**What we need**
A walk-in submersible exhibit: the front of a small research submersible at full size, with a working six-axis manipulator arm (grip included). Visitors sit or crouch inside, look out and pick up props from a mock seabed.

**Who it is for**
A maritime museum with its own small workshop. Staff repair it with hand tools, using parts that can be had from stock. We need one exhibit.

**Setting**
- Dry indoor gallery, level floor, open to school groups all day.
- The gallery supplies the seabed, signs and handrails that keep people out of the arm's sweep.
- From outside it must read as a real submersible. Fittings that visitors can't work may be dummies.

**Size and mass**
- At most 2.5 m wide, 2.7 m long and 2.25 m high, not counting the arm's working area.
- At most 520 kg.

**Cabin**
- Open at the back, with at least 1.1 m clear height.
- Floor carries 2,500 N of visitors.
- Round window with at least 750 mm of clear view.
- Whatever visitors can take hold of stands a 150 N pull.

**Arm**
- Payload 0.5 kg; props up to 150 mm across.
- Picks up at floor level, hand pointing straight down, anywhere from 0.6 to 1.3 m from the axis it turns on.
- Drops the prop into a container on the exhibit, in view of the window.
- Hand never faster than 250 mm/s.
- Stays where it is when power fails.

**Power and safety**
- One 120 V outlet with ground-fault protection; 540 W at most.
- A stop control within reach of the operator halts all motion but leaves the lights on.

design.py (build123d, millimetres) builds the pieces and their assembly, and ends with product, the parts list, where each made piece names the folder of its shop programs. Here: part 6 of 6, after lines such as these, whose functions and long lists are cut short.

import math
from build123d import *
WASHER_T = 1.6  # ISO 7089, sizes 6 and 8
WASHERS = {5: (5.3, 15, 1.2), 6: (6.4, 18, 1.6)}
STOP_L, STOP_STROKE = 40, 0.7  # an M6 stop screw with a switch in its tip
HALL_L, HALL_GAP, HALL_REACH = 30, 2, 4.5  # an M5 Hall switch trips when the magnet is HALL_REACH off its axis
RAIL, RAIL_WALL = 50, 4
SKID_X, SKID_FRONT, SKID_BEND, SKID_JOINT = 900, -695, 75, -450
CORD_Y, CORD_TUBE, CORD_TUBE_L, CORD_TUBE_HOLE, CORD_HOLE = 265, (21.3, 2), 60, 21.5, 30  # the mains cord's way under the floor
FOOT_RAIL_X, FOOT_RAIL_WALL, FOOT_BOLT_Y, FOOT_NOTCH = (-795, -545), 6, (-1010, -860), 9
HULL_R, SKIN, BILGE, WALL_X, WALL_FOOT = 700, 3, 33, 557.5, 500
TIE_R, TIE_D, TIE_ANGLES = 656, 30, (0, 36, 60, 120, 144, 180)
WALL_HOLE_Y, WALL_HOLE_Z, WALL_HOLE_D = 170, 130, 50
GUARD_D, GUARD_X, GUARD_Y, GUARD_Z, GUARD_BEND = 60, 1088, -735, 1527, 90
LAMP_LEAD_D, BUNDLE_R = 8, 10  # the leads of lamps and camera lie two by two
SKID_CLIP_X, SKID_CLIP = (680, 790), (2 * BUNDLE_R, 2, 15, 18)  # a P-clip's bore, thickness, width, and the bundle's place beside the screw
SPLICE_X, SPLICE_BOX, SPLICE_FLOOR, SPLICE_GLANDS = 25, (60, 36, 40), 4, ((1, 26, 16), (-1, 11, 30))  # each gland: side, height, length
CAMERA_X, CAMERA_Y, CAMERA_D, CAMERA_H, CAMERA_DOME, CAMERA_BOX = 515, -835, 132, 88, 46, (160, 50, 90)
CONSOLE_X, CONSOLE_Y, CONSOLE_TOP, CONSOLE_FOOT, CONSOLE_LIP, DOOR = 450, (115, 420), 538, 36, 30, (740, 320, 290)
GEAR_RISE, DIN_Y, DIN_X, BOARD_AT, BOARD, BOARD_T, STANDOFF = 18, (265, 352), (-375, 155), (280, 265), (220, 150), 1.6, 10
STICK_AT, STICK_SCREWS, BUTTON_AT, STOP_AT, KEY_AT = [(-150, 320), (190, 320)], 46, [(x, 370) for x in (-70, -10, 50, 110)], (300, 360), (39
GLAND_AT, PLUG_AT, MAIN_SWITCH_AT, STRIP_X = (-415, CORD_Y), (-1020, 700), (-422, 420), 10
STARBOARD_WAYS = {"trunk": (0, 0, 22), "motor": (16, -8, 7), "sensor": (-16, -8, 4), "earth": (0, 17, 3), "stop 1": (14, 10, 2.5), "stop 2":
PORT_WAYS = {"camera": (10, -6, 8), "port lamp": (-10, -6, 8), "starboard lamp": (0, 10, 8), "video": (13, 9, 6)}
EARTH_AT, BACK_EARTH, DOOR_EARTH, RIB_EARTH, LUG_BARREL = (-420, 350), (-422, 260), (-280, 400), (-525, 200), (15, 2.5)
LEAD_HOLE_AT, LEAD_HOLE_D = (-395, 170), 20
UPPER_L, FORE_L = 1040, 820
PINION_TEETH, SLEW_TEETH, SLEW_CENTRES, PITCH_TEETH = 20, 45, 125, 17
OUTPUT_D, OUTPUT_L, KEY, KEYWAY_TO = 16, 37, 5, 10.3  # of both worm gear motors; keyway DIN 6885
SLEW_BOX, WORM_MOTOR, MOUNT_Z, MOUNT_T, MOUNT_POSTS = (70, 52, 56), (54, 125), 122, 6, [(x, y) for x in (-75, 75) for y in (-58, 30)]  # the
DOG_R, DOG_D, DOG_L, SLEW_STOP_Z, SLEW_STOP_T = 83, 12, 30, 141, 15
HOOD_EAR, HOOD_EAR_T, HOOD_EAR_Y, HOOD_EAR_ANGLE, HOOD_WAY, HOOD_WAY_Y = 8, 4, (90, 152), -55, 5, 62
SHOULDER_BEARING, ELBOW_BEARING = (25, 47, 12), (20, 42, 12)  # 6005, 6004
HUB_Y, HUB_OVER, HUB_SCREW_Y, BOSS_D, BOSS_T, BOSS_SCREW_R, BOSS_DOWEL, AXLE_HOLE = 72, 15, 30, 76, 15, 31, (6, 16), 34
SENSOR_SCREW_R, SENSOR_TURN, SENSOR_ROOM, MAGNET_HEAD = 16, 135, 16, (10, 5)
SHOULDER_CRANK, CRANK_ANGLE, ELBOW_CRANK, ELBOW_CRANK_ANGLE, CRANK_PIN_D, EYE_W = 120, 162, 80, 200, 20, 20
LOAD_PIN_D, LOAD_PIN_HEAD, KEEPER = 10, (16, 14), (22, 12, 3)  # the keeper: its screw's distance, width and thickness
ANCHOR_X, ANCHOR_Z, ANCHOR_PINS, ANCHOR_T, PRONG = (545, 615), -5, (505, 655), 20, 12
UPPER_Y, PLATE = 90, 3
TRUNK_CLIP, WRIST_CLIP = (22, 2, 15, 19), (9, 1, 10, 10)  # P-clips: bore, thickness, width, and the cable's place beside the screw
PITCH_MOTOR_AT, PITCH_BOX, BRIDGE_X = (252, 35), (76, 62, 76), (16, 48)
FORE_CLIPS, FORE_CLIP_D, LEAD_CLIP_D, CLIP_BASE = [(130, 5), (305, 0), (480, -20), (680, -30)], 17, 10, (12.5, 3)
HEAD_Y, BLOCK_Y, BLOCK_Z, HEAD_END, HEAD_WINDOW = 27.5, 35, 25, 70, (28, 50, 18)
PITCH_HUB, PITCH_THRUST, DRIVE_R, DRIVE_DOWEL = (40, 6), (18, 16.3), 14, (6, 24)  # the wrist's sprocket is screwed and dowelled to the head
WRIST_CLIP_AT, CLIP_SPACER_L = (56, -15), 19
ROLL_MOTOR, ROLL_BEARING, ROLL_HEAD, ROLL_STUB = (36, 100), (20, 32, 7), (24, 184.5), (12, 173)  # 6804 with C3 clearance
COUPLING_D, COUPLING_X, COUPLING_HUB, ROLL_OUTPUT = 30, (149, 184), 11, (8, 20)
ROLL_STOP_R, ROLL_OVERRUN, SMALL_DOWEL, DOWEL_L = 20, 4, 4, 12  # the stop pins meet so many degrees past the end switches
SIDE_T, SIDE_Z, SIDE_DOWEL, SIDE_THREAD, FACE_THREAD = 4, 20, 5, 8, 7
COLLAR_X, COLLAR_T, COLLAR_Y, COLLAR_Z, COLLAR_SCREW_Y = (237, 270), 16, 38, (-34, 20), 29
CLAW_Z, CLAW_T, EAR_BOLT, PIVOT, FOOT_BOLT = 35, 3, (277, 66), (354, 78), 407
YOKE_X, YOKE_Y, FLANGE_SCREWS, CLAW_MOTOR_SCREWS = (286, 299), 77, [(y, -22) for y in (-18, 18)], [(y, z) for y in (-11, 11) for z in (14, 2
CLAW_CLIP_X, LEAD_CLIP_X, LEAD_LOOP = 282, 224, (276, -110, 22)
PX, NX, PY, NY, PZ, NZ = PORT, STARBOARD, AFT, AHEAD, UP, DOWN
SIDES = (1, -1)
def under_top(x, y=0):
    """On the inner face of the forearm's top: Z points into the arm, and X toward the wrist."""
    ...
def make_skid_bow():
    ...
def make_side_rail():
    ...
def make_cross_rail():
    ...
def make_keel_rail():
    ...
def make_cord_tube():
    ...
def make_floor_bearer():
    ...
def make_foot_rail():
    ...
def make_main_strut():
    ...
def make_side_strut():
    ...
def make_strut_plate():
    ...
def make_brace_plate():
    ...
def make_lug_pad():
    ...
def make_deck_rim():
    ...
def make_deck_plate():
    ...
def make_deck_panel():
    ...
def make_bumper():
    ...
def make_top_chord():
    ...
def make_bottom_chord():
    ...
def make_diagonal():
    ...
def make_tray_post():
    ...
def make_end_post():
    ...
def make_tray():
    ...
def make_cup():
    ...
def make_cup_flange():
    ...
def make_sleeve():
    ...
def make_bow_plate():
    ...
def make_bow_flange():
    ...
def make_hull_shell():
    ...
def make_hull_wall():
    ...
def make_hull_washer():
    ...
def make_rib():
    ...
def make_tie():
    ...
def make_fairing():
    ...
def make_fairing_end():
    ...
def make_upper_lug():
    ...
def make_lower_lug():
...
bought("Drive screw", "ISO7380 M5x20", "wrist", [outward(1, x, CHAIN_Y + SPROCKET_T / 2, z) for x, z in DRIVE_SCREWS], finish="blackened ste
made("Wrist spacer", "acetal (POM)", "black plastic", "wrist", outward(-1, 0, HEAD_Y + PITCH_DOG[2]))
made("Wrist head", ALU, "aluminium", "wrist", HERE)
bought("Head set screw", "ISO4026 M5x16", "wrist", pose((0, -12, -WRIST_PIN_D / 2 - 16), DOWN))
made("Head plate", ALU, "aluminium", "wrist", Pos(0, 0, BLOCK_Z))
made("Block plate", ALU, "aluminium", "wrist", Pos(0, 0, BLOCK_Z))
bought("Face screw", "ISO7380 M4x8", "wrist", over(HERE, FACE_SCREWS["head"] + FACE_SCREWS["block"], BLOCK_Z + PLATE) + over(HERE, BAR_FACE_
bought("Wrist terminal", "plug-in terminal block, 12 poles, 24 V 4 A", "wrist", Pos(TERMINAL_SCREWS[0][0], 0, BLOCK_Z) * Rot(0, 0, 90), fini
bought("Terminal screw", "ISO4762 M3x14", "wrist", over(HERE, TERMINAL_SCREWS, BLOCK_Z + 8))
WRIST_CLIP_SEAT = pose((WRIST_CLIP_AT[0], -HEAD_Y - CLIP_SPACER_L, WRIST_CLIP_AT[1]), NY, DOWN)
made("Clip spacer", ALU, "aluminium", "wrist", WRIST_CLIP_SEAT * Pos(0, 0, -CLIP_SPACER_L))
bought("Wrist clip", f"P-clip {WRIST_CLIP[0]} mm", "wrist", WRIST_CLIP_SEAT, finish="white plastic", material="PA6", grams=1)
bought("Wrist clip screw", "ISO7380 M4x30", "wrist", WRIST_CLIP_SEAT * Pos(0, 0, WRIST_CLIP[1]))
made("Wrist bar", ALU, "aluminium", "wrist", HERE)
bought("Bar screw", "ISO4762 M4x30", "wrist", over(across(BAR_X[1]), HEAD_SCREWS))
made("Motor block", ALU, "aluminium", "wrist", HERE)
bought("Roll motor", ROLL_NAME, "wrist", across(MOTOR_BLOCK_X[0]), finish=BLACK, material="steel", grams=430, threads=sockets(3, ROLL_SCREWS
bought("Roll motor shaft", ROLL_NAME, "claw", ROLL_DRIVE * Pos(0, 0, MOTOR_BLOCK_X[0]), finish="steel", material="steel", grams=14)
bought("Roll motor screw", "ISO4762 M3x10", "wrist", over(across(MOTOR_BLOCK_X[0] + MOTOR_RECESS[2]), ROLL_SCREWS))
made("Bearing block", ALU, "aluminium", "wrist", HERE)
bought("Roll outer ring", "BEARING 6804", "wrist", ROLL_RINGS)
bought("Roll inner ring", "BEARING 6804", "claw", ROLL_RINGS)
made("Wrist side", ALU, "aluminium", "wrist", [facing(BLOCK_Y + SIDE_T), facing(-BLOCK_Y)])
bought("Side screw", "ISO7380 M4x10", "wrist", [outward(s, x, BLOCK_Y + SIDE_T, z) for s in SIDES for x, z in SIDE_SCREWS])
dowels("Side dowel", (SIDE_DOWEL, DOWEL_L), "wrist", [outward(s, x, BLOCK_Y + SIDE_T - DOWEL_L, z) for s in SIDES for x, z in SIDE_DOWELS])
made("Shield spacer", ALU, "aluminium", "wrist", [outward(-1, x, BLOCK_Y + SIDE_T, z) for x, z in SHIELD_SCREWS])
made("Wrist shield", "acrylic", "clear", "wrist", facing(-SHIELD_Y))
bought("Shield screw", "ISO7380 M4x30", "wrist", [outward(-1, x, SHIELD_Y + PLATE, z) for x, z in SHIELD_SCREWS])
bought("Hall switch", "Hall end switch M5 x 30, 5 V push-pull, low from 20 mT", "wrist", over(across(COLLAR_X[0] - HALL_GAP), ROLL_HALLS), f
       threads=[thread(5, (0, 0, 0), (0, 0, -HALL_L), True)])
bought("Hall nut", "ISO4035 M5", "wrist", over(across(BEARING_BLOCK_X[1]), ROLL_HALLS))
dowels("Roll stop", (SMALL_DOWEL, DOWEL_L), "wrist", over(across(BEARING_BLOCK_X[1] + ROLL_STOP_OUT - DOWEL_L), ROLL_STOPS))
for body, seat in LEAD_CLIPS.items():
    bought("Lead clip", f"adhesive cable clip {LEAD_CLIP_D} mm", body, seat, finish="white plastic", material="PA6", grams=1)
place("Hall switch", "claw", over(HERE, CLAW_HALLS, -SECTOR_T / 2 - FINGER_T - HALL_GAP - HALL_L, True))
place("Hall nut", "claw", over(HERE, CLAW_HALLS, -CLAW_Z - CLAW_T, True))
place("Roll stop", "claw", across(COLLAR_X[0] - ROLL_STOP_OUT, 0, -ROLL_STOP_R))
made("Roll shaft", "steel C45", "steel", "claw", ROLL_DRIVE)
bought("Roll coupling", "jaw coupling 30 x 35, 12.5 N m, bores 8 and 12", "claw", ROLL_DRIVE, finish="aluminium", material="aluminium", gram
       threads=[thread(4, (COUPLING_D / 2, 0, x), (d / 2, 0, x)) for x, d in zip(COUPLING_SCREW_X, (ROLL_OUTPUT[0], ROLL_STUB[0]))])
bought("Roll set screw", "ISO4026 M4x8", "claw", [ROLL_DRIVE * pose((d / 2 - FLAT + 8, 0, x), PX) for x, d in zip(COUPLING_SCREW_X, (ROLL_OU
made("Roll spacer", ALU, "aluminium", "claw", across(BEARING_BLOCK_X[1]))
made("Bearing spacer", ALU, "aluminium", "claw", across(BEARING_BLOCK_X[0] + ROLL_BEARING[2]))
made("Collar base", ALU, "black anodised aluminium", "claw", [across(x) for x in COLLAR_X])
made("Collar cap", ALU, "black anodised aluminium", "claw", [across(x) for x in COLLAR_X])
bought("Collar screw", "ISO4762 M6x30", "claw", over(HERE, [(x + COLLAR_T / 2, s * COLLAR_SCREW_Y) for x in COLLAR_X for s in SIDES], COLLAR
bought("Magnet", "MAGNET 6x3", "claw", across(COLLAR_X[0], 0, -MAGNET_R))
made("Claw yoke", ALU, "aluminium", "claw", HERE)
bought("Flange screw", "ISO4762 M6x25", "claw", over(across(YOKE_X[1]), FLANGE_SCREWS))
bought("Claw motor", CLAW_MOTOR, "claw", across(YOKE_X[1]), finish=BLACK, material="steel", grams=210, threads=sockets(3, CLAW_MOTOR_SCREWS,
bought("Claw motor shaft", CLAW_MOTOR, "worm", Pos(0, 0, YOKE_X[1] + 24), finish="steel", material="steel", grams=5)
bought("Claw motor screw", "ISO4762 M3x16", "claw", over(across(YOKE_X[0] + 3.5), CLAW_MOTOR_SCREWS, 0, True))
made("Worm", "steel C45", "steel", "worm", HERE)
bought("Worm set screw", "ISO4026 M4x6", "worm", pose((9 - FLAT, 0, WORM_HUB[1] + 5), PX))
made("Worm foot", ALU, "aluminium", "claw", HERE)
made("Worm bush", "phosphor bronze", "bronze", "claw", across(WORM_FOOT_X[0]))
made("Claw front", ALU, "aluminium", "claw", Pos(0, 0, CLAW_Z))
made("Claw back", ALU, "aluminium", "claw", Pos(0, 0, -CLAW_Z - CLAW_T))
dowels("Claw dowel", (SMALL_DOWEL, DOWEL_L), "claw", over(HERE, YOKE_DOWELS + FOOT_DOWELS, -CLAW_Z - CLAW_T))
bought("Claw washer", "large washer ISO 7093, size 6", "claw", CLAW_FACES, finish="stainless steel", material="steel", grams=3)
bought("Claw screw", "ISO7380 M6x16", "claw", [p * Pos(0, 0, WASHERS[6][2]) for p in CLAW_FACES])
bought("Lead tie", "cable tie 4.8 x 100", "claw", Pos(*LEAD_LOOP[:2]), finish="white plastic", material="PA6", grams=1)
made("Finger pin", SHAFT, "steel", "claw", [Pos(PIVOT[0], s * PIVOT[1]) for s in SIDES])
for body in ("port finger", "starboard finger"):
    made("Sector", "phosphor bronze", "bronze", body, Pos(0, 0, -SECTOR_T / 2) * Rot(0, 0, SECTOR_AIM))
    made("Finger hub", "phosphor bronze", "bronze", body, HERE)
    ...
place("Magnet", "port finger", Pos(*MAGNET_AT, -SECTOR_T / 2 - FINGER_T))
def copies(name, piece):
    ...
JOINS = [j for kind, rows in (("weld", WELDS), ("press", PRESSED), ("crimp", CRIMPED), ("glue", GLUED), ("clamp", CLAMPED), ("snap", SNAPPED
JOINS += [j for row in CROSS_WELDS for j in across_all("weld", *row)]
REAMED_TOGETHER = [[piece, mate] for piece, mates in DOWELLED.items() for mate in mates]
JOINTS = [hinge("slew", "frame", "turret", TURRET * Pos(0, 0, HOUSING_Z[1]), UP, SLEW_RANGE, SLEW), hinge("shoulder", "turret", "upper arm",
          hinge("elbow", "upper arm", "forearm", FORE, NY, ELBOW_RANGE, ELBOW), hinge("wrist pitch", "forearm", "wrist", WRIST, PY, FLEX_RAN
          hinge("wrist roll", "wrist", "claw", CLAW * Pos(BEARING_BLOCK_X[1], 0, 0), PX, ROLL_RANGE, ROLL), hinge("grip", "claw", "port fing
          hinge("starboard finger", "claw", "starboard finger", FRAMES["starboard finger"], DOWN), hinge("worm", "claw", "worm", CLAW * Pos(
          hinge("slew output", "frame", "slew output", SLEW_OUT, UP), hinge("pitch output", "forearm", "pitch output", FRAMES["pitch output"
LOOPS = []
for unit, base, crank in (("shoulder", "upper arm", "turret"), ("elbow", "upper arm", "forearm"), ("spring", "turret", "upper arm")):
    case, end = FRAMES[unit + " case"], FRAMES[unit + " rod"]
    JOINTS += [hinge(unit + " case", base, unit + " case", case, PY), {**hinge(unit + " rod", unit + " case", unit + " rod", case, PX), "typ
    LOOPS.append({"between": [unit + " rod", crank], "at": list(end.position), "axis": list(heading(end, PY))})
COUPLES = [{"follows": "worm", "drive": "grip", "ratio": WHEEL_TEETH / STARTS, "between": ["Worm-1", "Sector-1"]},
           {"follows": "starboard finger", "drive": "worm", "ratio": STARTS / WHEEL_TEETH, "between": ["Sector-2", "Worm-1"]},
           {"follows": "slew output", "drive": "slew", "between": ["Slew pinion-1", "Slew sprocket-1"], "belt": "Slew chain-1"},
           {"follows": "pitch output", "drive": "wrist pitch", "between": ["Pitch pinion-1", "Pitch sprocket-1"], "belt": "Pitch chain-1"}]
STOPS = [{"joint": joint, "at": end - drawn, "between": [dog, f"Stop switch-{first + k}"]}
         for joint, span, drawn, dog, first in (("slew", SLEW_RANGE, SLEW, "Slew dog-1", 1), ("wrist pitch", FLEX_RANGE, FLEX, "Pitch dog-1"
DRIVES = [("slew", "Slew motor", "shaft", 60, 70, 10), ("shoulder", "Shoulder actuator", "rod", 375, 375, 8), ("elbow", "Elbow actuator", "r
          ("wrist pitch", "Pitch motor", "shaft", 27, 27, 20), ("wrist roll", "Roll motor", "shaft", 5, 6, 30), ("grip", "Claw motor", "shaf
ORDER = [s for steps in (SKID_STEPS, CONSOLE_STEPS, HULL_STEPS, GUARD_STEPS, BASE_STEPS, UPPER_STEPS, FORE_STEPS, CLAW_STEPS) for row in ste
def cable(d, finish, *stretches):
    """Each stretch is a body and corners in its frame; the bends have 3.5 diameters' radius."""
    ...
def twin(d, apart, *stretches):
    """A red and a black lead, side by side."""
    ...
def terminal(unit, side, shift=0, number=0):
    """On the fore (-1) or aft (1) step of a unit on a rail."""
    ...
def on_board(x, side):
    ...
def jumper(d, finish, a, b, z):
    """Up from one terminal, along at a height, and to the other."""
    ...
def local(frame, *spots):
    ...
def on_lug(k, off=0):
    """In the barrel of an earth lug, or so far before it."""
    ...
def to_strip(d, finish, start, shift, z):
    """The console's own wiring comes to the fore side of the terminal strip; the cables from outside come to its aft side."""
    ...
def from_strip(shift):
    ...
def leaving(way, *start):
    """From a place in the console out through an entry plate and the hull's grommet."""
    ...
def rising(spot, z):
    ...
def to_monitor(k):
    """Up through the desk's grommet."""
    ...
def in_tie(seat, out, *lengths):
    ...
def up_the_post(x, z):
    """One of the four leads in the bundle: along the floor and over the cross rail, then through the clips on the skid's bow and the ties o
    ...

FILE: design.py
def to_camera(dz):
    return [(725, GUARD_Y - 15, GUARD_Z + 40 + dz), (CAMERA_X + 135, CAMERA_Y, GUARD_Z - 9 + dz), (CAMERA_X + CAMERA_D / 2 - 3, CAMERA_Y, GUARD_Z - 9 + dz)]


def at_splice(k, off=0):
    side, z, out = SPLICE_GLANDS[k]
    return tuple(point(SPLICE, side * (SPLICE_BOX[0] / 2 + out + off), 0, z))


def to_lamp(k, *start):
    return local(LAMPS[k], *start, (0, 0, -125), (0, 0, -58))


def in_clip(seat, *lengths, dy=0, dz=0, clip=TRUNK_CLIP):
    bore, t, _, y = clip
    return local(seat, *((x, y + dy, bore / 2 + t + dz) for x in lengths))


def behind_stop(k, off):
    return tuple(point(FRAMES[AT["Stop switch"][k][0]].inverse() * AT["Stop switch"][k][1], 0, 0, -STOP_L - off))


def over_elbow(y, pole, dy, dz):
    """From the junction in a loop that the elbow's bending takes up, through the clips behind the elbow guard, and round the hub."""
    return (("upper arm", (ANCHOR_X[1] - 2, 55 + pole, 16), (665, 55 + pole, 16), (735, y + 22, -58), *in_clip(ELBOW_CLIPS[0], 70, -55, dy=dy, dz=dz)), ("forearm", (-42, y, -10), (-42, y, 62)))


def along_forearm(dy, dz):
    """Through the clips under the top, on the side away from the chain."""
    z = CLIP_BASE[1] + FORE_CLIP_D / 2 + 0.5 + dz
    return [*local(under_top(*FORE_CLIPS[0]), (-80, dy, z)), *(p for spot in FORE_CLIPS for p in local(under_top(*spot), (0, dy, z)))]


def to_wrist_terminal(y):
    return [(TERMINAL_SCREWS[0][0] + 30, y, BLOCK_Z + 14), (TERMINAL_SCREWS[0][0] + 8, y, BLOCK_Z + 5)]


def over_roll(d, finish, off, y, *start):
    """Through the claw's clip, in a loop that the roll takes up, and through the wrist's clip."""
    out, (x, loop_y, z) = CLIP_BASE[1] + LEAD_CLIP_D / 2 + 0.5, LEAD_LOOP
    claw = [(CLAW_CLIP_X, -YOKE_Y - out, -z), (CLAW_CLIP_X, -YOKE_Y - out, z), (x, loop_y, z), (x, loop_y, -z)]
    wrist = [(LEAD_CLIP_X + 20, -BLOCK_Y - SIDE_T - out, 0), (LEAD_CLIP_X - 24, -BLOCK_Y - SIDE_T - out, 0), (185, -BLOCK_Y - SIDE_T - out, 38)]
    return cable(d, finish, ("claw", *start, *(Vector(p) + off for p in claw)), ("wrist", *(Vector(p) + off for p in wrist), (150, y - 8, 42), *to_wrist_terminal(y)))


RED, ORANGE, BLUE, BLACK_RUBBER, EARTH = "#b01818 rubber", "#d87818 rubber", "#2848b0 rubber", "black rubber", "#58b030 rubber"
EARTH_FORE, EARTH_AFT = ([terminal("Mains terminal", side, shift) for shift in shifts] for side, shifts in ((-1, (-8, 0, 8)), (1, (-10.5, -7.5, -4.5))))
CORD_END, SWITCH_BACK = terminal("Mains terminal", 1, 1.5), CONSOLE_Y[1] + SKIN / 2 - 48
DESK_UNDER = lambda at: (*at, CONSOLE_TOP - 48)
ON_GUARD, WRIST_PLUG_Z = (GUARD_D + LAMP_LEAD_D) / 2, BLOCK_Z + 4
CABLES = [
    # The mains cord stays outside the cabin: over the side rail, through the keel rail, under the floor and up through the gland
    cable(9, BLACK_RUBBER, ("frame", (*PLUG_AT, 18), (PLUG_AT[0], 560, 5), (PLUG_AT[0], CORD_Y, 5), (-SKID_X - 50, CORD_Y, RAIL + 6), (50 - SKID_X, CORD_Y, RAIL + 6), (140 - SKID_X, CORD_Y, RAIL / 2),
                            (*GLAND_AT, RAIL / 2), (*GLAND_AT, 200), (*CORD_END[:2], 200), CORD_END)),
    *(cable(6, BLACK_RUBBER, ("frame", *rising(start, MAIN_SWITCH_AT[1] + z), (MAIN_SWITCH_AT[0], SWITCH_BACK - 45, MAIN_SWITCH_AT[1] + z), (MAIN_SWITCH_AT[0], SWITCH_BACK, MAIN_SWITCH_AT[1] + z)))
      for start, z in ((terminal("Mains terminal", 1, 9), -5), (terminal("Breaker", 1), 5))),
    # Earth, from the mains terminal to both supplies and the four studs; the door's lead has a loop
    *(jumper(3, EARTH, EARTH_FORE[k], terminal(unit, -1, shift), z) for k, unit, shift, z in ((2, "Motor supply", -35, 195), (1, "Camera supply", -10, 219))),
    jumper(3, EARTH, EARTH_AFT[0], on_lug(0), 150),
    cable(3, EARTH, ("frame", *rising(EARTH_AFT[1], 175), on_lug(1, 60), on_lug(1))),
    cable(3, EARTH, ("frame", *rising(EARTH_AFT[2], 380), (-300, 330, 470), (-250, 350, 300), on_lug(2, 50), on_lug(2))),
    cable(3, EARTH, ("frame", *rising(EARTH_FORE[0], 160), *((x, WALL_HOLE_Y, WALL_HOLE_Z + STARBOARD_WAYS["earth"][1]) for x in (-420, -490)), (RIB_EARTH[0], 300, 150), on_lug(3, 30), on_lug(3))),
    jumper(7, BLACK_RUBBER, terminal("Breaker", -1, 8), terminal("Motor supply", -1, -20), 230), jumper(6, BLACK_RUBBER, terminal("Breaker", -1, -8), terminal("Camera supply", -1, -5), 255),
    # The drives' bank of fuses lies behind the contactor, and each driver and the board has a fuse of its own
    jumper(9, RED, terminal("Motor supply", 1, 25), terminal("Contactor", 1, -8), 250), jumper(9, RED, terminal("Contactor", -1, 10), terminal("Fuse block", -1, -24), 200),
    *(jumper(6, RED, terminal("Fuse block", 1, -26 + 10 * k), terminal("Actuator driver", 1, -24, k), 175 + 15 * k) for k in (0, 1)), jumper(6, RED, terminal("Fuse block", 1, -6), on_board(-85, 1), 285),
    # The other bank is always on: lamps, safety relay and the board's logic
    jumper(5, RED, terminal("Motor supply", -1, 25), terminal("Fuse block", -1, 16), 240), to_strip(5, RED, terminal("Fuse block", 1, 6), -70, 160),
    jumper(4, BLUE, terminal("Fuse block", 1, 16), terminal("Safety relay", 1, -6), 235), jumper(4, BLUE, terminal("Safety relay", -1, 5), terminal("Contactor", -1, -12), 215),
    jumper(4, BLUE, terminal("Fuse block", 1, 26), on_board(-60, 1), 215),
    *(jumper(4, BLUE, terminal("Actuator driver", 1, 24, k), on_board(-29.6 + 15.2 * k, 1), 200 - 20 * k) for k in (0, 1)),
    # Both actuators, and the board's motor leads, angle sensors and end switches, to the terminal strip
    *(to_strip(6, RED, terminal("Actuator driver", -1, 0, k), -5 + 60 * k, 165) for k in (0, 1)),
    to_strip(9, BLACK_RUBBER, on_board(-55, -1), 100, 245), to_strip(5, BLUE, on_board(22, -1), 113, 265), to_strip(6, BLUE, on_board(64, -1), 123, 300),
    *(jumper(5, BLUE, DESK_UNDER(at), on_board(20 + 22 * k, 1), 380 - 15 * k) for k, at in enumerate(STICK_AT)),

    *(jumper(4, BLUE, DESK_UNDER(at), on_board(63.6 + 7.6 * k, 1), 440 - 8 * k) for k, at in enumerate(BUTTON_AT)),
    # The stop chain's two channels: from the safety relay to the stop button, on through the board's watchdog relay, and back
    jumper(5, RED, terminal("Safety relay", 1, 6), DESK_UNDER((STOP_AT[0] - 6, STOP_AT[1])), 400), jumper(5, RED, DESK_UNDER((STOP_AT[0] + 6, STOP_AT[1])), on_board(-12, -1), 465),
    jumper(5, RED, on_board(-20, -1), terminal("Safety relay", 1), 385), jumper(4, BLUE, DESK_UNDER(KEY_AT), terminal("Safety relay", -1, -5), 455),
    # Monitor and camera have 12 V each, and a coaxial cable runs from one to the other. The camera's two cables and both lamps' go up the post in one bundle, through its ties
    cable(6, BLACK_RUBBER, ("frame", *rising(terminal("Camera supply", 1), 300), *to_monitor(0))),
    cable(LAMP_LEAD_D, BLACK_RUBBER, ("frame", *leaving("camera", *rising(terminal("Camera supply", -1, 5), 275)), *up_the_post(1, -1), *to_camera(0))),
    cable(6, BLACK_RUBBER, ("frame", *leaving("video", *to_monitor(1)[::-1]), *up_the_post(1, 1), *to_camera(8))),
    cable(LAMP_LEAD_D, BLACK_RUBBER, ("frame", *leaving("port lamp", *rising(from_strip(50), 345)), *up_the_post(-1, -1)[:-3], *to_lamp(0))),
    cable(LAMP_LEAD_D, BLACK_RUBBER, ("frame", *leaving("starboard lamp", *rising(from_strip(30), 315)), *up_the_post(-1, 1), (620, GUARD_Y + 38, GUARD_Z + 18), (455, GUARD_Y + 38, GUARD_Z + 18),
                                      *in_tie(LAMP_TIES[0], ON_GUARD, -25), *in_tie(LAMP_TIES[1], ON_GUARD, 25), at_splice(0, 60), at_splice(0))),
    cable(LAMP_LEAD_D, BLACK_RUBBER, ("frame", at_splice(1), at_splice(1, 40), (-215, GUARD_Y + 34, GUARD_Z + 38), *in_tie(LAMP_TIES[2], ON_GUARD, -18), *in_tie(LAMP_TIES[4], ON_GUARD, 60), *to_lamp(1, (25, 70, -135)))),
    # Slew motor, its sensor and its two stop switches
    cable(7, BLACK_RUBBER, ("frame", *leaving("motor", *rising(from_strip(-85), 270)), (-847, -40, 58), (-847, -560, 58), (-885, -680, 80), (-885, SLEW_MOTOR_AT[1] - 18, 94), (-840, SLEW_MOTOR_AT[1] - 18, 94))),
    cable(4, BLACK_RUBBER, ("frame", *leaving("sensor", *rising(from_strip(-100), 285)), (-795, -50, 56), (-803, -300, 56), (-803, -500, 56), (-680, -650, 56), (-680, -715, 56), (-680, -745, 14), (-680, -883, 14))),
    cable(2.5, BLACK_RUBBER, ("frame", *leaving("stop 1", *rising(from_strip(-112), 360)), (-840, -45, 58), (-840, -540, 56), (-800, -700, 58), (-800, -745, 118),
                              *local(BASE, (-120, HOOD_WAY_Y, SLEW_STOP_Z)), behind_stop(0, 12), behind_stop(0, 0))),
    cable(2.5, BLACK_RUBBER, ("frame", *leaving("stop 2", *rising(from_strip(-120), 370)), (-789, -50, 56), (-798, -300, 56), (-798, -495, 56), (-670, -652, 56), (-580, -700, 56), (-580, -735, 65),
                              (*behind_stop(1, 36)[:2], 65), behind_stop(1, 36), behind_stop(1, 0))),
    # Trunk to the arm. A free loop of 730 lies between its clips on foot plate and turret, and one of 480 between those on turret and upper arm.
    cable(22, BLACK_RUBBER, ("frame", *leaving("trunk", *rising(from_strip(-50), 320)), (-825, -50, 66), (-825, -480, 64), *in_clip(TRUNK_CLIPS["frame"], -230, 125), (-385, -950, 55)),
          ("turret", (250, 125, 45), *in_clip(TRUNK_CLIPS["turret"], -135, 35)),
          ("upper arm", (80, 15, 45), (190, 70, 78), *in_clip(TRUNK_CLIPS["upper arm"], -60, 50), (ANCHOR_X[0] - 50, 55, 16), (ANCHOR_X[0] + 2, 55, 16))),
    cable(7, BLACK_RUBBER, ("upper arm", (565, 45, 27), (565, 45, 56), (500, -10, 56)), ("shoulder case", (41, -50, -56), (41, -50, -25))),
    cable(7, BLACK_RUBBER, ("upper arm", (595, 45, 27), (595, 45, 56), (660, -10, 56)), ("elbow case", (41, -50, 56), (41, -50, 25))),
    cable(4, BLACK_RUBBER, ("upper arm", (15, UPPER_Y + 10, 0), (60, UPPER_Y + 10, 0), (100, UPPER_Y + 6, 88), (125, 84, 88), (150, 84, 20), (480, 84, 20), (ANCHOR_X[0] + 2, 71, 20))),
    cable(4, BLACK_RUBBER, ("upper arm", (UPPER_L - 15, -UPPER_Y - 10, 0), (UPPER_L - 60, -UPPER_Y - 10, 0), (850, -UPPER_Y - 6, 88), (825, -76, 88), (825, -76, -40), (705, 30, -40), (680, 39, 16), (ANCHOR_X[1] - 2, 39, 16))),
    *(cable(3, BLUE, ("upper arm", (pin, PRONG_Y + LOAD_PIN_HEAD[1], ANCHOR_Z), (pin, 74, ANCHOR_Z), (x - s * 20, 74, 13), (x + s * 2, 74, 13))) for pin, x, s in zip(ANCHOR_PINS, ANCHOR_X, SIDES)),
    # Forearm: pitch motor, wrist, pitch sensor and the two stop switches
    cable(7, BLACK_RUBBER, *over_elbow(22, -8, 4.5, -3), ("forearm", (20, -21, 53), (PITCH_MOTOR_AT[0] - PITCH_BOX[0] / 2 - WORM_MOTOR[1], -21, 53))),
    # The wrist's loop is 325 long from gland to clip, where the pitch needs 306 at most; it keeps 27 of radius and stays clear of dog and stops
    cable(9, RED, *over_elbow(33, 3, 0, 5), ("forearm", *along_forearm(3.5, 0)[:-1], *local(under_top(*FORE_CLIPS[2]), (18, 3.5, 12)), (550, -27, 36), *local(BELLY_GLAND, (0, 0, -45), (0, 0, 85)), (670, -25, -168), (730, -48, -149)),
          ("wrist", *in_clip(WRIST_CLIP_SEAT, 60, WRIST_CLIP_AT[1] - WRIST_PLUG_Z, clip=WRIST_CLIP), (TERMINAL_SCREWS[0][0], -24, WRIST_PLUG_Z))),
    cable(4, BLACK_RUBBER, *over_elbow(43, 12, -3, -3.5), ("forearm", *along_forearm(-4.5, -2.5), (712, -20, 30), (728, -20, -44), (728, -66, -44), (745, -66, 0), (FORE_L - 12, -66, 0))),
    *(cable(2.5, BLACK_RUBBER, *over_elbow(y, pole, *clip), ("forearm", *along_forearm(*bundle), behind_stop(k, 62), behind_stop(k, 0)))
      for k, y, pole, clip, bundle in ((2, 47, 16, (-7.5, 0.5), (-4.2, 2.2)), (3, 50, 19, (-7, -4.5), (-2, 5)))),
    # Wrist and claw; each Hall switch has a lead of three cores
    *twin(2.5, PY, ("wrist", (52, 14, 29), (34, 12, 42), (31, 6, 4), (40, 0, 0))),
    *(cable(2.5, ORANGE, ("wrist", (COLLAR_X[0] - HALL_GAP - HALL_L, y, z), (175, y, z), (175, s * 22, 36), *to_wrist_terminal(s * 20))) for s, (y, z) in zip(SIDES, ROLL_HALLS)),
    over_roll(4, RED, Vector(2, 0, 2), -12, (313, -62, 22), (313, -85, 22), (313, -85, -22)),
    *(over_roll(2.5, ORANGE, Vector(off), y, (*spot, -42), (*spot, z), (320, -60, z), (305, -115, z), (300, -115, -24))
      for spot, z, off, y in zip(CLAW_HALLS, (-56, -61), ((-1, 2, -2.6), (-2.6, -2, -0.6)), (-5, 0))),
]


if __name__ == "__main__":
    assembly = Compound(children=[
        *copies("Skid bow", make_skid_bow()),  # Skid bow
        *copies("Side rail", make_side_rail()),  # Side rail
        *copies("Cross rail", make_cross_rail()),  # Cross rail
        *copies("Keel rail", make_keel_rail()),  # Keel rail
        *copies("Floor bearer", make_floor_bearer()),  # Floor bearer
        *copies("Cord tube", make_cord_tube()),  # Cord tube
        *copies("Cord grommet", cord_grommet()),  # Cord grommet
        *copies("Rail plug", rail_plug(RAIL_WALL)),  # Rail plug
        *copies("Foot plug", rail_plug(FOOT_RAIL_WALL)),  # Foot plug
        *copies("Foot rail", make_foot_rail()),  # Foot rail
        *copies("Main strut", make_main_strut()),  # Main strut
        *copies("Side strut", make_side_strut()),  # Side strut
        *copies("Strut plate", make_strut_plate()),  # Strut plate
        *copies("Brace plate", make_brace_plate()),  # Brace plate
        *copies("Deck rim", make_deck_rim()),  # Deck rim
        *copies("Deck plate", make_deck_plate()),  # Deck plate
        *copies("Deck panel", make_deck_panel()),  # Deck panel
        *copies("Deck nut", clinch_nut(6)),  # Deck nut
        *copies("Panel screw", screw("ISO7380 M6x16")),  # Panel screw
        *copies("Deck screw", screw("ISO7380 M6x10")),  # Deck screw
        *copies("Bumper", make_bumper()),  # Bumper
        *copies("Rim screw", screw("ISO7380 M6x10")),  # Rim screw
        *copies("Bottom chord", make_bottom_chord()),  # Bottom chord
        *copies("Diagonal", make_diagonal()),  # Diagonal
        *copies("Top chord", make_top_chord()),  # Top chord
        *copies("Tray post", make_tray_post()),  # Tray post
        *copies("End post", make_end_post()),  # End post
        *copies("Tray", make_tray()),  # Tray
        *copies("Tray washer", washer(*WASHERS[6])),  # Tray washer
        *copies("Tray nut", rivet_nut(6)),  # Tray nut
        *copies("Tray screw", screw("ISO7380 M6x25")),  # Tray screw
        *copies("Cup flange", make_cup_flange()),  # Cup flange
        *copies("Cup", make_cup()),  # Cup
        *copies("Cup washer", washer(*WASHERS[5])),  # Cup washer
        *copies("Cup screw", screw("ISO7380 M5x25")),  # Cup screw
        *copies("Cup nut", lock_nut(5)),  # Cup nut
        *copies("Sleeve", make_sleeve()),  # Sleeve
        *copies("Hull shell", make_hull_shell()),  # Hull shell
        *copies("Hull wall", make_hull_wall()),  # Hull wall
        *copies("Bow flange", make_bow_flange()),  # Bow flange
        *copies("Rib", make_rib()),  # Rib
        *copies("Rib trim", rib_trim()),  # Rib trim
        *copies("Tie", make_tie()),  # Tie
        *copies("Tie plug", tube_plug(TIE_D)),  # Tie plug
        *copies("Fairing", make_fairing()),  # Fairing
        *copies("Fairing end", make_fairing_end()),  # Fairing end
        *copies("Strut lug", make_strut_lug()),  # Strut lug
        *copies("Upper lug", make_upper_lug()),  # Upper lug
        *copies("Lower lug", make_lower_lug()),  # Lower lug
        *copies("Lug pad", make_lug_pad()),  # Lug pad
        *copies("Strut screw", screw("ISO4762 M8x16")),  # Strut screw
        *copies("Brace screw", screw("ISO4762 M8x30")),  # Brace screw
        *copies("Brace nut", lock_nut(8)),  # Brace nut
        *copies("Keel nut", rivet_nut(6)),  # Keel nut
        *copies("Hull washer", make_hull_washer()),  # Hull washer
        *copies("Hull bolt", screw("ISO4017 M6x20")),  # Hull bolt
        *copies("Tower", make_tower()),  # Tower
        *copies("Tower rim", make_tower_rim()),  # Tower rim
        *copies("Lid rim", make_lid_rim()),  # Lid rim
        *copies("Lid", make_lid()),  # Lid
        *copies("Hinge bracket", make_hinge_bracket()),  # Hinge bracket
        *copies("Hinge strap", make_hinge_strap()),  # Hinge strap
        *copies("Hinge bar", make_hinge_bar()),  # Hinge bar
        *copies("Port collar", make_port_collar()),  # Port collar
        *copies("Pane gasket", make_pane_gasket()),  # Pane gasket
        *copies("Pane", make_pane()),  # Pane
        *copies("Bezel", make_bezel()),  # Bezel
        *copies("Bezel screw", screw("ISO7380 M5x12")),  # Bezel screw
        *copies("Saddle", make_saddle()),  # Saddle
        *copies("Pod", make_pod()),  # Pod
        *copies("Pod end", make_pod_end()),  # Pod end
        *copies("Bottle bracket", make_bottle_bracket()),  # Bottle bracket
        *copies("Floor", make_floor()),  # Floor
        *copies("Floor nut", rivet_nut(6)),  # Floor nut
        *copies("Floor screw", screw("ISO7380 M6x25")),  # Floor screw
        *copies("Bow plate", make_bow_plate()),  # Bow plate
        *copies("Port trim", port_trim()),  # Port trim
        *copies("Bow bolt", screw("ISO7380 M10x30")),  # Bow bolt
        *copies("Bow nut", lock_nut(10)),  # Bow nut
        *copies("Port seat", make_port_seat()),  # Port seat
        *copies("Gasket", make_gasket()),  # Gasket
        *copies("Dome", dome()),  # Dome
        *copies("Port ring", make_port_ring()),  # Port ring
        *copies("Ring spacer", make_ring_spacer()),  # Ring spacer
        *copies("Ring screw", screw("ISO7380 M8x55")),  # Ring screw
        *copies("Ring nut", lock_nut(8)),  # Ring nut
        *copies("Bottle", make_bottle()),  # Bottle
        *copies("Bottle end", make_bottle_end()),  # Bottle end
        *copies("Thruster body", make_thruster_body()),  # Thruster body
        *copies("Thruster nose", make_thruster_nose()),  # Thruster nose
        *copies("Nose band", make_nose_band()),  # Nose band
        *copies("Thruster tail", make_thruster_tail()),  # Thruster tail
        *copies("Shroud", make_shroud()),  # Shroud
        *copies("Strap", strap()),  # Strap
        *copies("Strap screw", screw("ISO4762 M8x16")),  # Strap screw
        *copies("Guard loop", make_guard_loop()),  # Guard loop
        *copies("Upper brace", make_upper_brace()),  # Upper brace
        *copies("Lower brace", make_lower_brace()),  # Lower brace
        *copies("Nose stay", make_nose_stay()),  # Nose stay
        *copies("Nose plate", make_nose_plate()),  # Nose plate
        *copies("Thruster bar", make_thruster_bar()),  # Thruster bar
        *copies("Post", make_post()),  # Post
        *copies("Tube cap", make_tube_cap()),  # Tube cap
        *copies("Post foot", make_post_foot()),  # Post foot
        *copies("Post nut", rivet_nut(6)),  # Post nut
        *copies("Post bolt", screw("ISO4017 M6x20")),  # Post bolt
        *copies("Post link", make_post_link()),  # Post link
        *copies("Loop lug", make_loop_lug()),  # Loop lug
        *copies("Side loop", make_side_loop()),  # Side loop
        *copies("Mast", make_mast()),  # Mast
        *copies("Skid clip", p_clip(*SKID_CLIP)),  # Skid clip
        *copies("Skid clip screw", screw("ISO7380 M4x8")),  # Skid clip screw
        *copies("Cable tie", cable_tie(GUARD_D, BUNDLE_R)),  # Cable tie
        *copies("Lamp tie", cable_tie(GUARD_D, LAMP_LEAD_D / 2)),  # Lamp tie
        *copies("Splice box", splice_box()),  # Splice box
        *copies("Splice nut", rivet_nut(6)),  # Splice nut
        *copies("Splice screw", screw("ISO4762 M6x16")),  # Splice screw
        *copies("Camera box", make_camera_box()),  # Camera box
        *copies("Camera", camera()),  # Camera
        *copies("Camera dome", camera_dome()),  # Camera dome
        *copies("Camera screw", screw("ISO4762 M5x10")),  # Camera screw
        *copies("Lamp yoke", make_lamp_yoke()),  # Lamp yoke
        *copies("Yoke nut", rivet_nut(6)),  # Yoke nut
        *copies("Yoke screw", screw("ISO4762 M6x16")),  # Yoke screw
        *copies("Lamp", lamp()),  # Lamp
        *copies("Lamp lens", lamp_lens()),  # Lamp lens
        *copies("Lamp screw", screw("ISO4762 M6x12")),  # Lamp screw
        *copies("Gear plate", make_gear_plate()),  # Gear plate
        *copies("Console", make_console()),  # Console
        *copies("Console back", make_console_back()),  # Console back
        *copies("Console end", make_console_end()),  # Console end
        *copies("Console door", make_console_door()),  # Console door
        *copies("Sill", make_sill()),  # Sill
        *copies("Sill nut", clinch_nut(5)),  # Sill nut
        *copies("Sill screw", screw("ISO7380 M5x10")),  # Sill screw
        *copies("Door nut", clinch_nut(5)),  # Door nut
        *copies("Door screw", screw("ISO7380 M5x8")),  # Door screw
        *copies("Console screw", screw("ISO7380 M6x30")),  # Console screw
        *copies("DIN rail", din_rail()),  # DIN rail
        *copies("Rail nut", clinch_nut(5)),  # Rail nut
        *copies("Rail screw", screw("ISO7380 M5x8")),  # Rail screw
        *copies("Earth stud", screw("ISO7380 M5x16")),  # Earth stud
        *copies("Earth lock washer", washer(5.3, 10, 1)),  # Earth lock washer
        *copies("Earth lug", ring_lug()),  # Earth lug
        *copies("Earth nut", lock_nut(5)),  # Earth nut
        *copies("Mains terminal", rail_unit("Mains terminal")),  # Mains terminal
        *copies("Breaker", rail_unit("Breaker")),  # Breaker
        *copies("Motor supply", rail_unit("Motor supply")),  # Motor supply
        *copies("Camera supply", rail_unit("Camera supply")),  # Camera supply
        *copies("Safety relay", rail_unit("Safety relay")),  # Safety relay
        *copies("Contactor", rail_unit("Contactor")),  # Contactor
        *copies("Fuse block", rail_unit("Fuse block")),  # Fuse block
        *copies("Actuator driver", rail_unit("Actuator driver")),  # Actuator driver
        *copies("Terminal strip", rail_unit("Terminal strip")),  # Terminal strip
        *copies("Standoff", washer(3, 4.2, STANDOFF)),  # Standoff
        *copies("Control board", make_control_board()),  # Control board
        *copies("Board screw", screw("ISO4762 M3x8")),  # Board screw
        *copies("Joystick", joystick()),  # Joystick
        *copies("Joystick nut", clinch_nut(4)),  # Joystick nut
        *copies("Joystick screw", screw("ISO7380 M4x10")),  # Joystick screw
        *copies("Button", button(24, 18)),  # Button
        *copies("Stop button", button(40, 32)),  # Stop button
        *copies("Key switch", button(23, 20)),  # Key switch
        *copies("Main switch", button(23, 20)),  # Main switch
        *copies("Button nut", thin_nut(22, 27, 6)),  # Button nut
        *copies("Stand backing", make_stand_backing()),  # Stand backing
        *copies("Monitor stand", make_monitor_stand()),  # Monitor stand
        *copies("Stand screw", screw("ISO7380 M6x16")),  # Stand screw
        *copies("Monitor", monitor()),  # Monitor
        *copies("Monitor screw", screw("ISO7380 M4x12")),  # Monitor screw
        *copies("Grommet", grommet(WALL_HOLE_D)),  # Grommet
        *copies("Port entry", entry_plate(PORT_WAYS, 1)),  # Port entry
        *copies("Starboard entry", entry_plate(STARBOARD_WAYS, -1)),  # Starboard entry
        *copies("Lead grommet", grommet(LEAD_HOLE_D)),  # Lead grommet
        *copies("Gland", gland()),  # Gland
        *copies("Gland nut", thin_nut(16, 22, 5)),  # Gland nut
        *copies("Plug", plug()),  # Plug
        *copies("Foot plate", make_foot_plate()),  # Foot plate
        *copies("Foot nut", rivet_nut(12)),  # Foot nut
        *copies("Foot bolt", screw("ISO4017 M12x35")),  # Foot bolt
        *copies("Slew housing", make_slew_housing()),  # Slew housing
        *copies("Housing screw", screw("ISO4762 M8x20")),  # Housing screw
        *copies("Slew cup", taper_cup()),  # Slew cup
        *copies("Slew cone", taper_cone()),  # Slew cone
        *copies("Spindle", make_spindle()),  # Spindle
        *copies("Spindle nut", spindle_nut()),  # Spindle nut
        *copies("Slew sprocket", make_slew_sprocket()),  # Slew sprocket
        *copies("Spindle screw", screw("ISO7380 M8x25")),  # Spindle screw
        *copies("Slew cover", make_slew_cover()),  # Slew cover
        *copies("Slew cover screw", screw("ISO7380 M4x25")),  # Slew cover screw
        *copies("Mount post", make_mount_post()),  # Mount post
        *copies("Post screw", screw("ISO7380 M6x25")),  # Post screw
        *copies("Motor mount", make_motor_mount()),  # Motor mount
        *copies("Mount screw", screw("ISO7380 M6x16")),  # Mount screw
        *copies("Hood floor", make_hood_floor()),  # Hood floor
        *copies("Mount washer", washer(6.4, 12, WASHER_T)),  # Mount washer
        *copies("Tension screw", screw("ISO7380 M6x20")),  # Tension screw
        *copies("Port hood", make_port_hood()),  # Port hood
        *copies("Starboard hood", make_starboard_hood()),  # Starboard hood
        *copies("Hood nut", clinch_nut(4)),  # Hood nut
        *copies("Hood screw", screw("ISO7380 M4x10")),  # Hood screw
        *copies("Slew wiper", v_ring()),  # Slew wiper
        *copies("Slew motor", worm_gearmotor(SLEW_BOX)),  # Slew motor
        *copies("Slew motor shaft", output_shaft(OUTPUT_D, 20, OUTPUT_L, 5)),  # Slew motor shaft
        *copies("Slew clutch", clutch()),  # Slew clutch
        *copies("Slew pinion", pinion()),  # Slew pinion
        *copies("Slew chain", chain("Slew chain-1", ("Slew pinion-1", PINION_TEETH), ("Slew sprocket-1", SLEW_TEETH))),  # Slew chain
        *copies("Turret plate", make_turret_plate()),  # Turret plate
        *copies("Turret cheek", make_turret_cheek()),  # Turret cheek
        *copies("Trunk lug", make_trunk_lug()),  # Trunk lug
        *copies("Slew dog", dowel(DOG_D, DOG_L)),  # Slew dog
        *copies("Slew stop", make_slew_stop()),  # Slew stop
        *copies("Stop switch", stop_screw()),  # Stop switch
        *copies("Stop nut", thin_nut(6, 10, 3)),  # Stop nut
        *copies("Shoulder hub", make_shoulder_hub()),  # Shoulder hub
        *copies("Shoulder pin", make_shoulder_pin()),  # Shoulder pin
        *copies("Shoulder cap", make_shoulder_cap()),  # Shoulder cap
        *copies("Axle screw", screw("ISO7380 M8x16")),  # Axle screw
        *copies("Hub screw", screw("ISO4026 M6x8")),  # Hub screw
        *copies("Shoulder boss", make_shoulder_boss()),  # Shoulder boss
        *copies("Shoulder outer ring", outer_ring(SHOULDER_BEARING)),  # Shoulder outer ring
        *copies("Shoulder inner ring", inner_ring(SHOULDER_BEARING)),  # Shoulder inner ring
        *copies("Boss dowel", dowel(*BOSS_DOWEL)),  # Boss dowel
        *copies("Boss screw", screw("ISO7380 M5x16")),  # Boss screw
        *copies("Sensor screw", screw("ISO7380 M4x16")),  # Sensor screw
        *copies("Pivot sensor", angle_sensor(30, 16, BOSS_SCREW_R, 4)),  # Pivot sensor
        *copies("Sensor magnet", sensor_magnet()),  # Sensor magnet
        *copies("Elbow hub", make_elbow_hub()),  # Elbow hub
        *copies("Elbow pin", make_elbow_pin()),  # Elbow pin
        *copies("Elbow cap", make_elbow_cap()),  # Elbow cap
        *copies("Elbow boss", make_elbow_boss()),  # Elbow boss
        *copies("Elbow outer ring", outer_ring(ELBOW_BEARING)),  # Elbow outer ring
        *copies("Elbow inner ring", inner_ring(ELBOW_BEARING)),  # Elbow inner ring
        *copies("Spring pin", make_spring_pin()),  # Spring pin
        *copies("Crank pin", make_crank_pin()),  # Crank pin
        *copies("Crank spacer", make_crank_spacer()),  # Crank spacer
        *copies("Pin washer", make_pin_washer()),  # Pin washer
        *copies("Crank screw", screw("ISO7380 M8x16")),  # Crank screw
        *copies("Spring sleeve", make_spring_sleeve()),  # Spring sleeve
        *copies("Eye washer", washer(*WASHERS[6])),  # Eye washer
        *copies("Spring foot bolt", screw("ISO7380 M6x12")),  # Spring foot bolt
        *copies("Spring head bolt", screw("ISO7380 M6x30")),  # Spring head bolt
        *copies("Spring washer", washer(6.4, 12, WASHER_T)),  # Spring washer
        *copies("Spring nut", lock_nut(6)),  # Spring nut
        *copies("Gas spring", spring_tube()),  # Gas spring
        *copies("Gas spring rod", eyed_rod(6, 260, 20, 10.05, 12)),  # Gas spring rod
        *copies("Shoulder actuator", actuator_case(420)),  # Shoulder actuator
        *copies("Shoulder actuator rod", eyed_rod(20, 260, 34, CRANK_PIN_D + 0.05, EYE_W)),  # Shoulder actuator rod
        *copies("Elbow actuator", actuator_case(295)),  # Elbow actuator
        *copies("Elbow actuator rod", eyed_rod(20, 230, 34, CRANK_PIN_D + 0.05, EYE_W)),  # Elbow actuator rod
        *copies("Upper side", make_upper_side()),  # Upper side
        *copies("Upper front", make_upper_front()),  # Upper front
        *copies("Front trim", front_trim()),  # Front trim
        *copies("Anchor", make_anchor()),  # Anchor
        *copies("Anchor screw", screw("ISO7380 M8x20")),  # Anchor screw
        *copies("Load pin", load_pin()),  # Load pin
        *copies("Keeper screw", screw("ISO7380 M4x10")),  # Keeper screw
        *copies("Junction", terminal_block(66, 40, 22, 4, 54)),  # Junction
        *copies("Junction screw", screw("ISO4762 M4x30")),  # Junction screw
        *copies("Link spacer", make_link_spacer()),  # Link spacer
        *copies("Spacer screw", screw("ISO7380 M6x16")),  # Spacer screw
        *copies("Trunk clip", p_clip(*TRUNK_CLIP)),  # Trunk clip
        *copies("Clip screw", screw("ISO7380 M4x8")),  # Clip screw
        *copies("Guard clip screw", screw("ISO7380 M4x12")),  # Guard clip screw
        *copies("Guard clip nut", lock_nut(4)),  # Guard clip nut
        *copies("Upper cover", make_upper_cover()),  # Upper cover
        *copies("Back screw", screw("ISO7380 M4x10")),  # Back screw
        *copies("Elbow guard", make_elbow_guard()),  # Elbow guard
        *copies("Guard nut", clinch_nut(4)),  # Guard nut
        *copies("Guard screw", screw("ISO7380 M4x10")),  # Guard screw
        *copies("Fore port side", make_fore_port_side()),  # Fore port side
        *copies("Fore starboard side", make_fore_starboard_side()),  # Fore starboard side
        *copies("Fore top", make_fore_top()),  # Fore top
        *copies("Fore clip", tie_mount(FORE_CLIP_D)),  # Fore clip
        *copies("Wear pad", make_wear_pad()),  # Wear pad
        *copies("Pad screw", screw("ISO7380 M4x12")),  # Pad screw
        *copies("Pad nut", lock_nut(4)),  # Pad nut
        *copies("Fore doubler", make_fore_doubler()),  # Fore doubler
        *copies("Rear spacer", make_rear_spacer()),  # Rear spacer
        *copies("Front spacer", make_front_spacer()),  # Front spacer
        *copies("Fore cover", make_fore_cover()),  # Fore cover
        *copies("Belly screw", screw("ISO7380 M4x10")),  # Belly screw
        *copies("Heel plate", make_heel_plate()),  # Heel plate
        *copies("Heel plate nut", clinch_nut(5)),  # Heel plate nut
        *copies("Heel screw", screw("ISO7380 M5x12")),  # Heel screw
        *copies("Heel lug", make_heel_lug()),  # Heel lug
        *copies("Heel lug screw", screw("ISO4762 M6x12")),  # Heel lug screw
        *copies("Heel bolt", screw("ISO7380 M8x30")),  # Heel bolt
        *copies("Heel nut", lock_nut(8)),  # Heel nut
        *copies("Pitch motor", worm_gearmotor(PITCH_BOX)),  # Pitch motor
        *copies("Pitch motor shaft", output_shaft(OUTPUT_D, 20, OUTPUT_L, 5)),  # Pitch motor shaft
        *copies("Pitch bridge", make_pitch_bridge()),  # Pitch bridge
        *copies("Pitch washer", washer(6.4, 12, WASHER_T)),  # Pitch washer
        *copies("Pitch motor screw", screw("ISO7380 M6x12")),  # Pitch motor screw
        *copies("Bridge screw", screw("ISO7380 M6x55")),  # Bridge screw
        *copies("Pitch clutch", clutch()),  # Pitch clutch
        *copies("Pitch pinion", pinion()),  # Pitch pinion
        *copies("Sprocket screw", screw("ISO4026 M4x16")),  # Sprocket screw
        *copies("Pitch chain", chain("Pitch chain-1", ("Pitch pinion-1", PINION_TEETH), ("Pitch sprocket-1", PITCH_TEETH))),  # Pitch chain
        *copies("Wrist ear", make_wrist_ear()),  # Wrist ear
        *copies("Wrist bush", make_wrist_bush()),  # Wrist bush
        *copies("Ear nut", clinch_nut(5)),  # Ear nut
        *copies("Ear screw", screw("ISO7380 M5x16")),  # Ear screw

        *copies("Pitch stop", make_pitch_stop()),  # Pitch stop
        *copies("Pitch stop screw", screw("ISO7380 M5x25")),  # Pitch stop screw
        *copies("Angle sensor", angle_sensor(24, 14, SENSOR_SCREW_R, 3)),  # Angle sensor
        *copies("Angle sensor screw", screw("ISO7380 M3x6")),  # Angle sensor screw
        *copies("Wrist pin", make_wrist_pin()),  # Wrist pin
        *copies("Pitch sprocket", make_pitch_sprocket()),  # Pitch sprocket
        *copies("Pitch dog", make_pitch_dog()),  # Pitch dog
        *copies("Drive dowel", dowel(*DRIVE_DOWEL)),  # Drive dowel
        *copies("Drive screw", screw("ISO7380 M5x20")),  # Drive screw
        *copies("Wrist spacer", make_wrist_spacer()),  # Wrist spacer
        *copies("Wrist head", make_wrist_head()),  # Wrist head
        *copies("Head set screw", screw("ISO4026 M5x16")),  # Head set screw
        *copies("Head plate", make_head_plate()),  # Head plate
        *copies("Block plate", make_block_plate()),  # Block plate
        *copies("Face screw", screw("ISO7380 M4x8")),  # Face screw
        *copies("Wrist terminal", terminal_block(50, 16, 8, 3, 16)),  # Wrist terminal
        *copies("Terminal screw", screw("ISO4762 M3x14")),  # Terminal screw
        *copies("Clip spacer", make_clip_spacer()),  # Clip spacer
        *copies("Wrist clip", p_clip(*WRIST_CLIP)),  # Wrist clip
        *copies("Wrist clip screw", screw("ISO7380 M4x30")),  # Wrist clip screw
        *copies("Wrist bar", make_wrist_bar()),  # Wrist bar
        *copies("Bar screw", screw("ISO4762 M4x30")),  # Bar screw
        *copies("Motor block", make_motor_block()),  # Motor block
        *copies("Roll motor", roll_gearmotor()),  # Roll motor
        *copies("Roll motor shaft", output_shaft(ROLL_OUTPUT[0], 15, ROLL_OUTPUT[1], flat=7)),  # Roll motor shaft
        *copies("Roll motor screw", screw("ISO4762 M3x10")),  # Roll motor screw
        *copies("Bearing block", make_bearing_block()),  # Bearing block
        *copies("Roll outer ring", outer_ring(ROLL_BEARING)),  # Roll outer ring
        *copies("Roll inner ring", inner_ring(ROLL_BEARING)),  # Roll inner ring
        *copies("Wrist side", make_wrist_side()),  # Wrist side
        *copies("Side screw", screw("ISO7380 M4x10")),  # Side screw
        *copies("Side dowel", dowel(SIDE_DOWEL, DOWEL_L)),  # Side dowel
        *copies("Shield spacer", make_shield_spacer()),  # Shield spacer
        *copies("Wrist shield", make_wrist_shield()),  # Wrist shield
        *copies("Shield screw", screw("ISO7380 M4x30")),  # Shield screw
        *copies("Hall switch", output_shaft(5, HALL_L, 0)),  # Hall switch
        *copies("Hall nut", thin_nut(5, 8, 2.7)),  # Hall nut
        *copies("Roll stop", dowel(SMALL_DOWEL, DOWEL_L)),  # Roll stop
        *copies("Lead clip", tie_mount(LEAD_CLIP_D)),  # Lead clip
        *copies("Roll shaft", make_roll_shaft()),  # Roll shaft
        *copies("Roll coupling", coupling()),  # Roll coupling
        *copies("Roll set screw", screw("ISO4026 M4x8")),  # Roll set screw
        *copies("Roll spacer", make_roll_spacer()),  # Roll spacer
        *copies("Bearing spacer", make_bearing_spacer()),  # Bearing spacer
        *copies("Collar base", make_collar_base()),  # Collar base
        *copies("Collar cap", make_collar_cap()),  # Collar cap
        *copies("Collar screw", screw("ISO4762 M6x30")),  # Collar screw
        *copies("Magnet", disc(6, 3)),  # Magnet
        *copies("Claw yoke", make_claw_yoke()),  # Claw yoke
        *copies("Flange screw", screw("ISO4762 M6x25")),  # Flange screw
        *copies("Claw motor", claw_gearmotor()),  # Claw motor
        *copies("Claw motor shaft", output_shaft(6, 12, 13, flat=2)),  # Claw motor shaft
        *copies("Claw motor screw", screw("ISO4762 M3x16")),  # Claw motor screw
        *copies("Worm", make_worm()),  # Worm
        *copies("Worm set screw", screw("ISO4026 M4x6")),  # Worm set screw
        *copies("Worm foot", make_worm_foot()),  # Worm foot
        *copies("Worm bush", make_worm_bush()),  # Worm bush
        *copies("Claw front", make_claw_front()),  # Claw front
        *copies("Claw back", make_claw_back()),  # Claw back
        *copies("Claw dowel", dowel(SMALL_DOWEL, DOWEL_L)),  # Claw dowel
        *copies("Claw washer", washer(*WASHERS[6])),  # Claw washer
        *copies("Claw screw", screw("ISO7380 M6x16")),  # Claw screw
        *copies("Lead tie", washer(LEAD_CLIP_D, LEAD_CLIP_D + 3, 4.8)),  # Lead tie
        *copies("Finger pin", make_finger_pin()),  # Finger pin
        *copies("Sector", make_sector()),  # Sector
        *copies("Finger hub", make_finger_hub()),  # Finger hub
        *copies("Finger plate", make_finger_plate()),  # Finger plate
        *copies("Jaw", make_jaw()),  # Jaw
        *copies("Finger screw", screw("ISO7380 M4x25")),  # Finger screw
        *copies("Finger nut", lock_nut(4)),  # Finger nut
    ])
    product = {
        "name": "Submersible exhibit with manipulator arm", "yearly": 1,

        "pieces": {**{n: {"folder": n.lower().replace(" ", "_"), "material": m, "finish": f, **words} for n, (m, f, words) in MADE.items()}, **BOUGHT},
        "bodies": {body: [f"{n}-{k + 1}" for n, rows in AT.items() for k, (b, _) in enumerate(rows) if b == body] for body in FRAMES},
        "joins": JOINS, "joints": JOINTS, "loops": LOOPS, "couples": COUPLES, "stops": STOPS, "order": ORDER,
        "tolerances": {"together": REAMED_TOGETHER},
        "drives": [{"joint": j, "by": [f"{motor}-1", f"{motor} {part}-1"], "rated": rated, "peak": peak, "speed": speed} for j, motor, part, rated, peak, speed in DRIVES],
        "tools": [{"on": "Claw yoke-1", "at": list(point(CLAW, PIVOT[0] + 240, 0, 0)), "payload_kg": 0.5}],
        "show": [{"light": True, "seconds": 0.3}, {"move": {"slew": 20, "shoulder": -16, "elbow": 2, "wrist pitch": -12, "wrist roll": 50}, "seconds": 1.5}, {"move": {"grip": 24}, "seconds": 0.6},
                 {"move": {"shoulder": 0, "elbow": 12, "wrist pitch": 14}, "seconds": 1}, {"move": {"slew": 91, "wrist roll": -100}, "seconds": 1.6}, {"move": {"elbow": 6, "wrist pitch": 8}, "seconds": 0.5},
                 {"move": {"grip": 10}, "seconds": 0.5}],
        # Mains 120 V 4.5 A: ground-fault plug, gland, terminal block, main switch, ground-fault breaker, both supplies. Earth: from the terminal block to both supplies, and a stud each on gear plate, console, door and hull.
        # 24 V 20 A from the motor supply, in 4 mm2 through the contactor to the drives' fuses: shoulder 10 A, elbow 6.3 A, the board's motor rail 6.3 A (its plug bears 8 A); 17 A in all.
        # From the same supply, always on: lamps (1.5 A, fuse 2 A), board logic with its watchdog relay (0.2 A, fuse 1 A), safety relay (0.1 A, fuse 1 A).
        # 12 V 2.5 A from the camera supply: camera and monitor, 1.6 A; the video signal goes from one to the other by RG59. 5 V 0.5 A from the board: controllers, joysticks, angle sensors, load pins and end switches, 0.3 A.
        # The stop button and the board's watchdog relay lie in series in both channels of the safety relay, which drops the contactor; the key resets it. The lamps stay on.
        # The watchdog relay holds only while both controllers send a pulse every 0.1 s: a reset, a hung program or a lost 5 V opens it.
        # Joysticks, angle sensors and load pins give 0.5 to 4.5 V into pull-downs, so that a broken core or a pulled plug reads outside that span; the controller then stops its pulses.
        # Shoulder (8.3 A) and elbow (4.2 A): one actuator driver each, limited to that current both ways, with pull-downs on its inputs; their end switches are built in.
        # Their self-locking screws must be driven down too, so the current does not show a touch. The load pins do, either way: 300 N off the force learnt for the pose, 15 to 60 N at the claw,
        # blocks that way and leaves the way back free; 600 N off stops the pulses. With the power off, a 5 mm key through the upper arm's side winds either actuator back.
        # Slew (1.7 A), wrist pitch (1.9 A), roll and claw (0.5 A each): the board's four DRV8871, each with its current limit.
        # Each of their eight end switches blocks its bridge's input for that way by a gate on the board, whatever the controllers do; so does a broken lead.
        # Joysticks, buttons, angle sensors and load pins: the board's inputs. Roll and grip are worked by eye, with the buttons.
        # The terminal strip takes 36 cores: the slew's four cables, both lamps, and the trunk to the junction and the wrist terminal.
        # The ranges together reach hull, guard, tray, floor and the arm itself: the controller's program, which is not part of this design, must keep the claw's whole sweep off them and under 250 mm/s.
        # The slew's chain, sprockets, dog and stops are shut in by the hood; the gallery's handrails keep visitors out of the arm's sweep.
        "cables": CABLES,
        "carries": [{"on": ["Floor-1"], "newtons": 2500}],
        "spec": {"grams": 460000, "volts": 120, "watts": 540},  # the mass is an estimate
    }
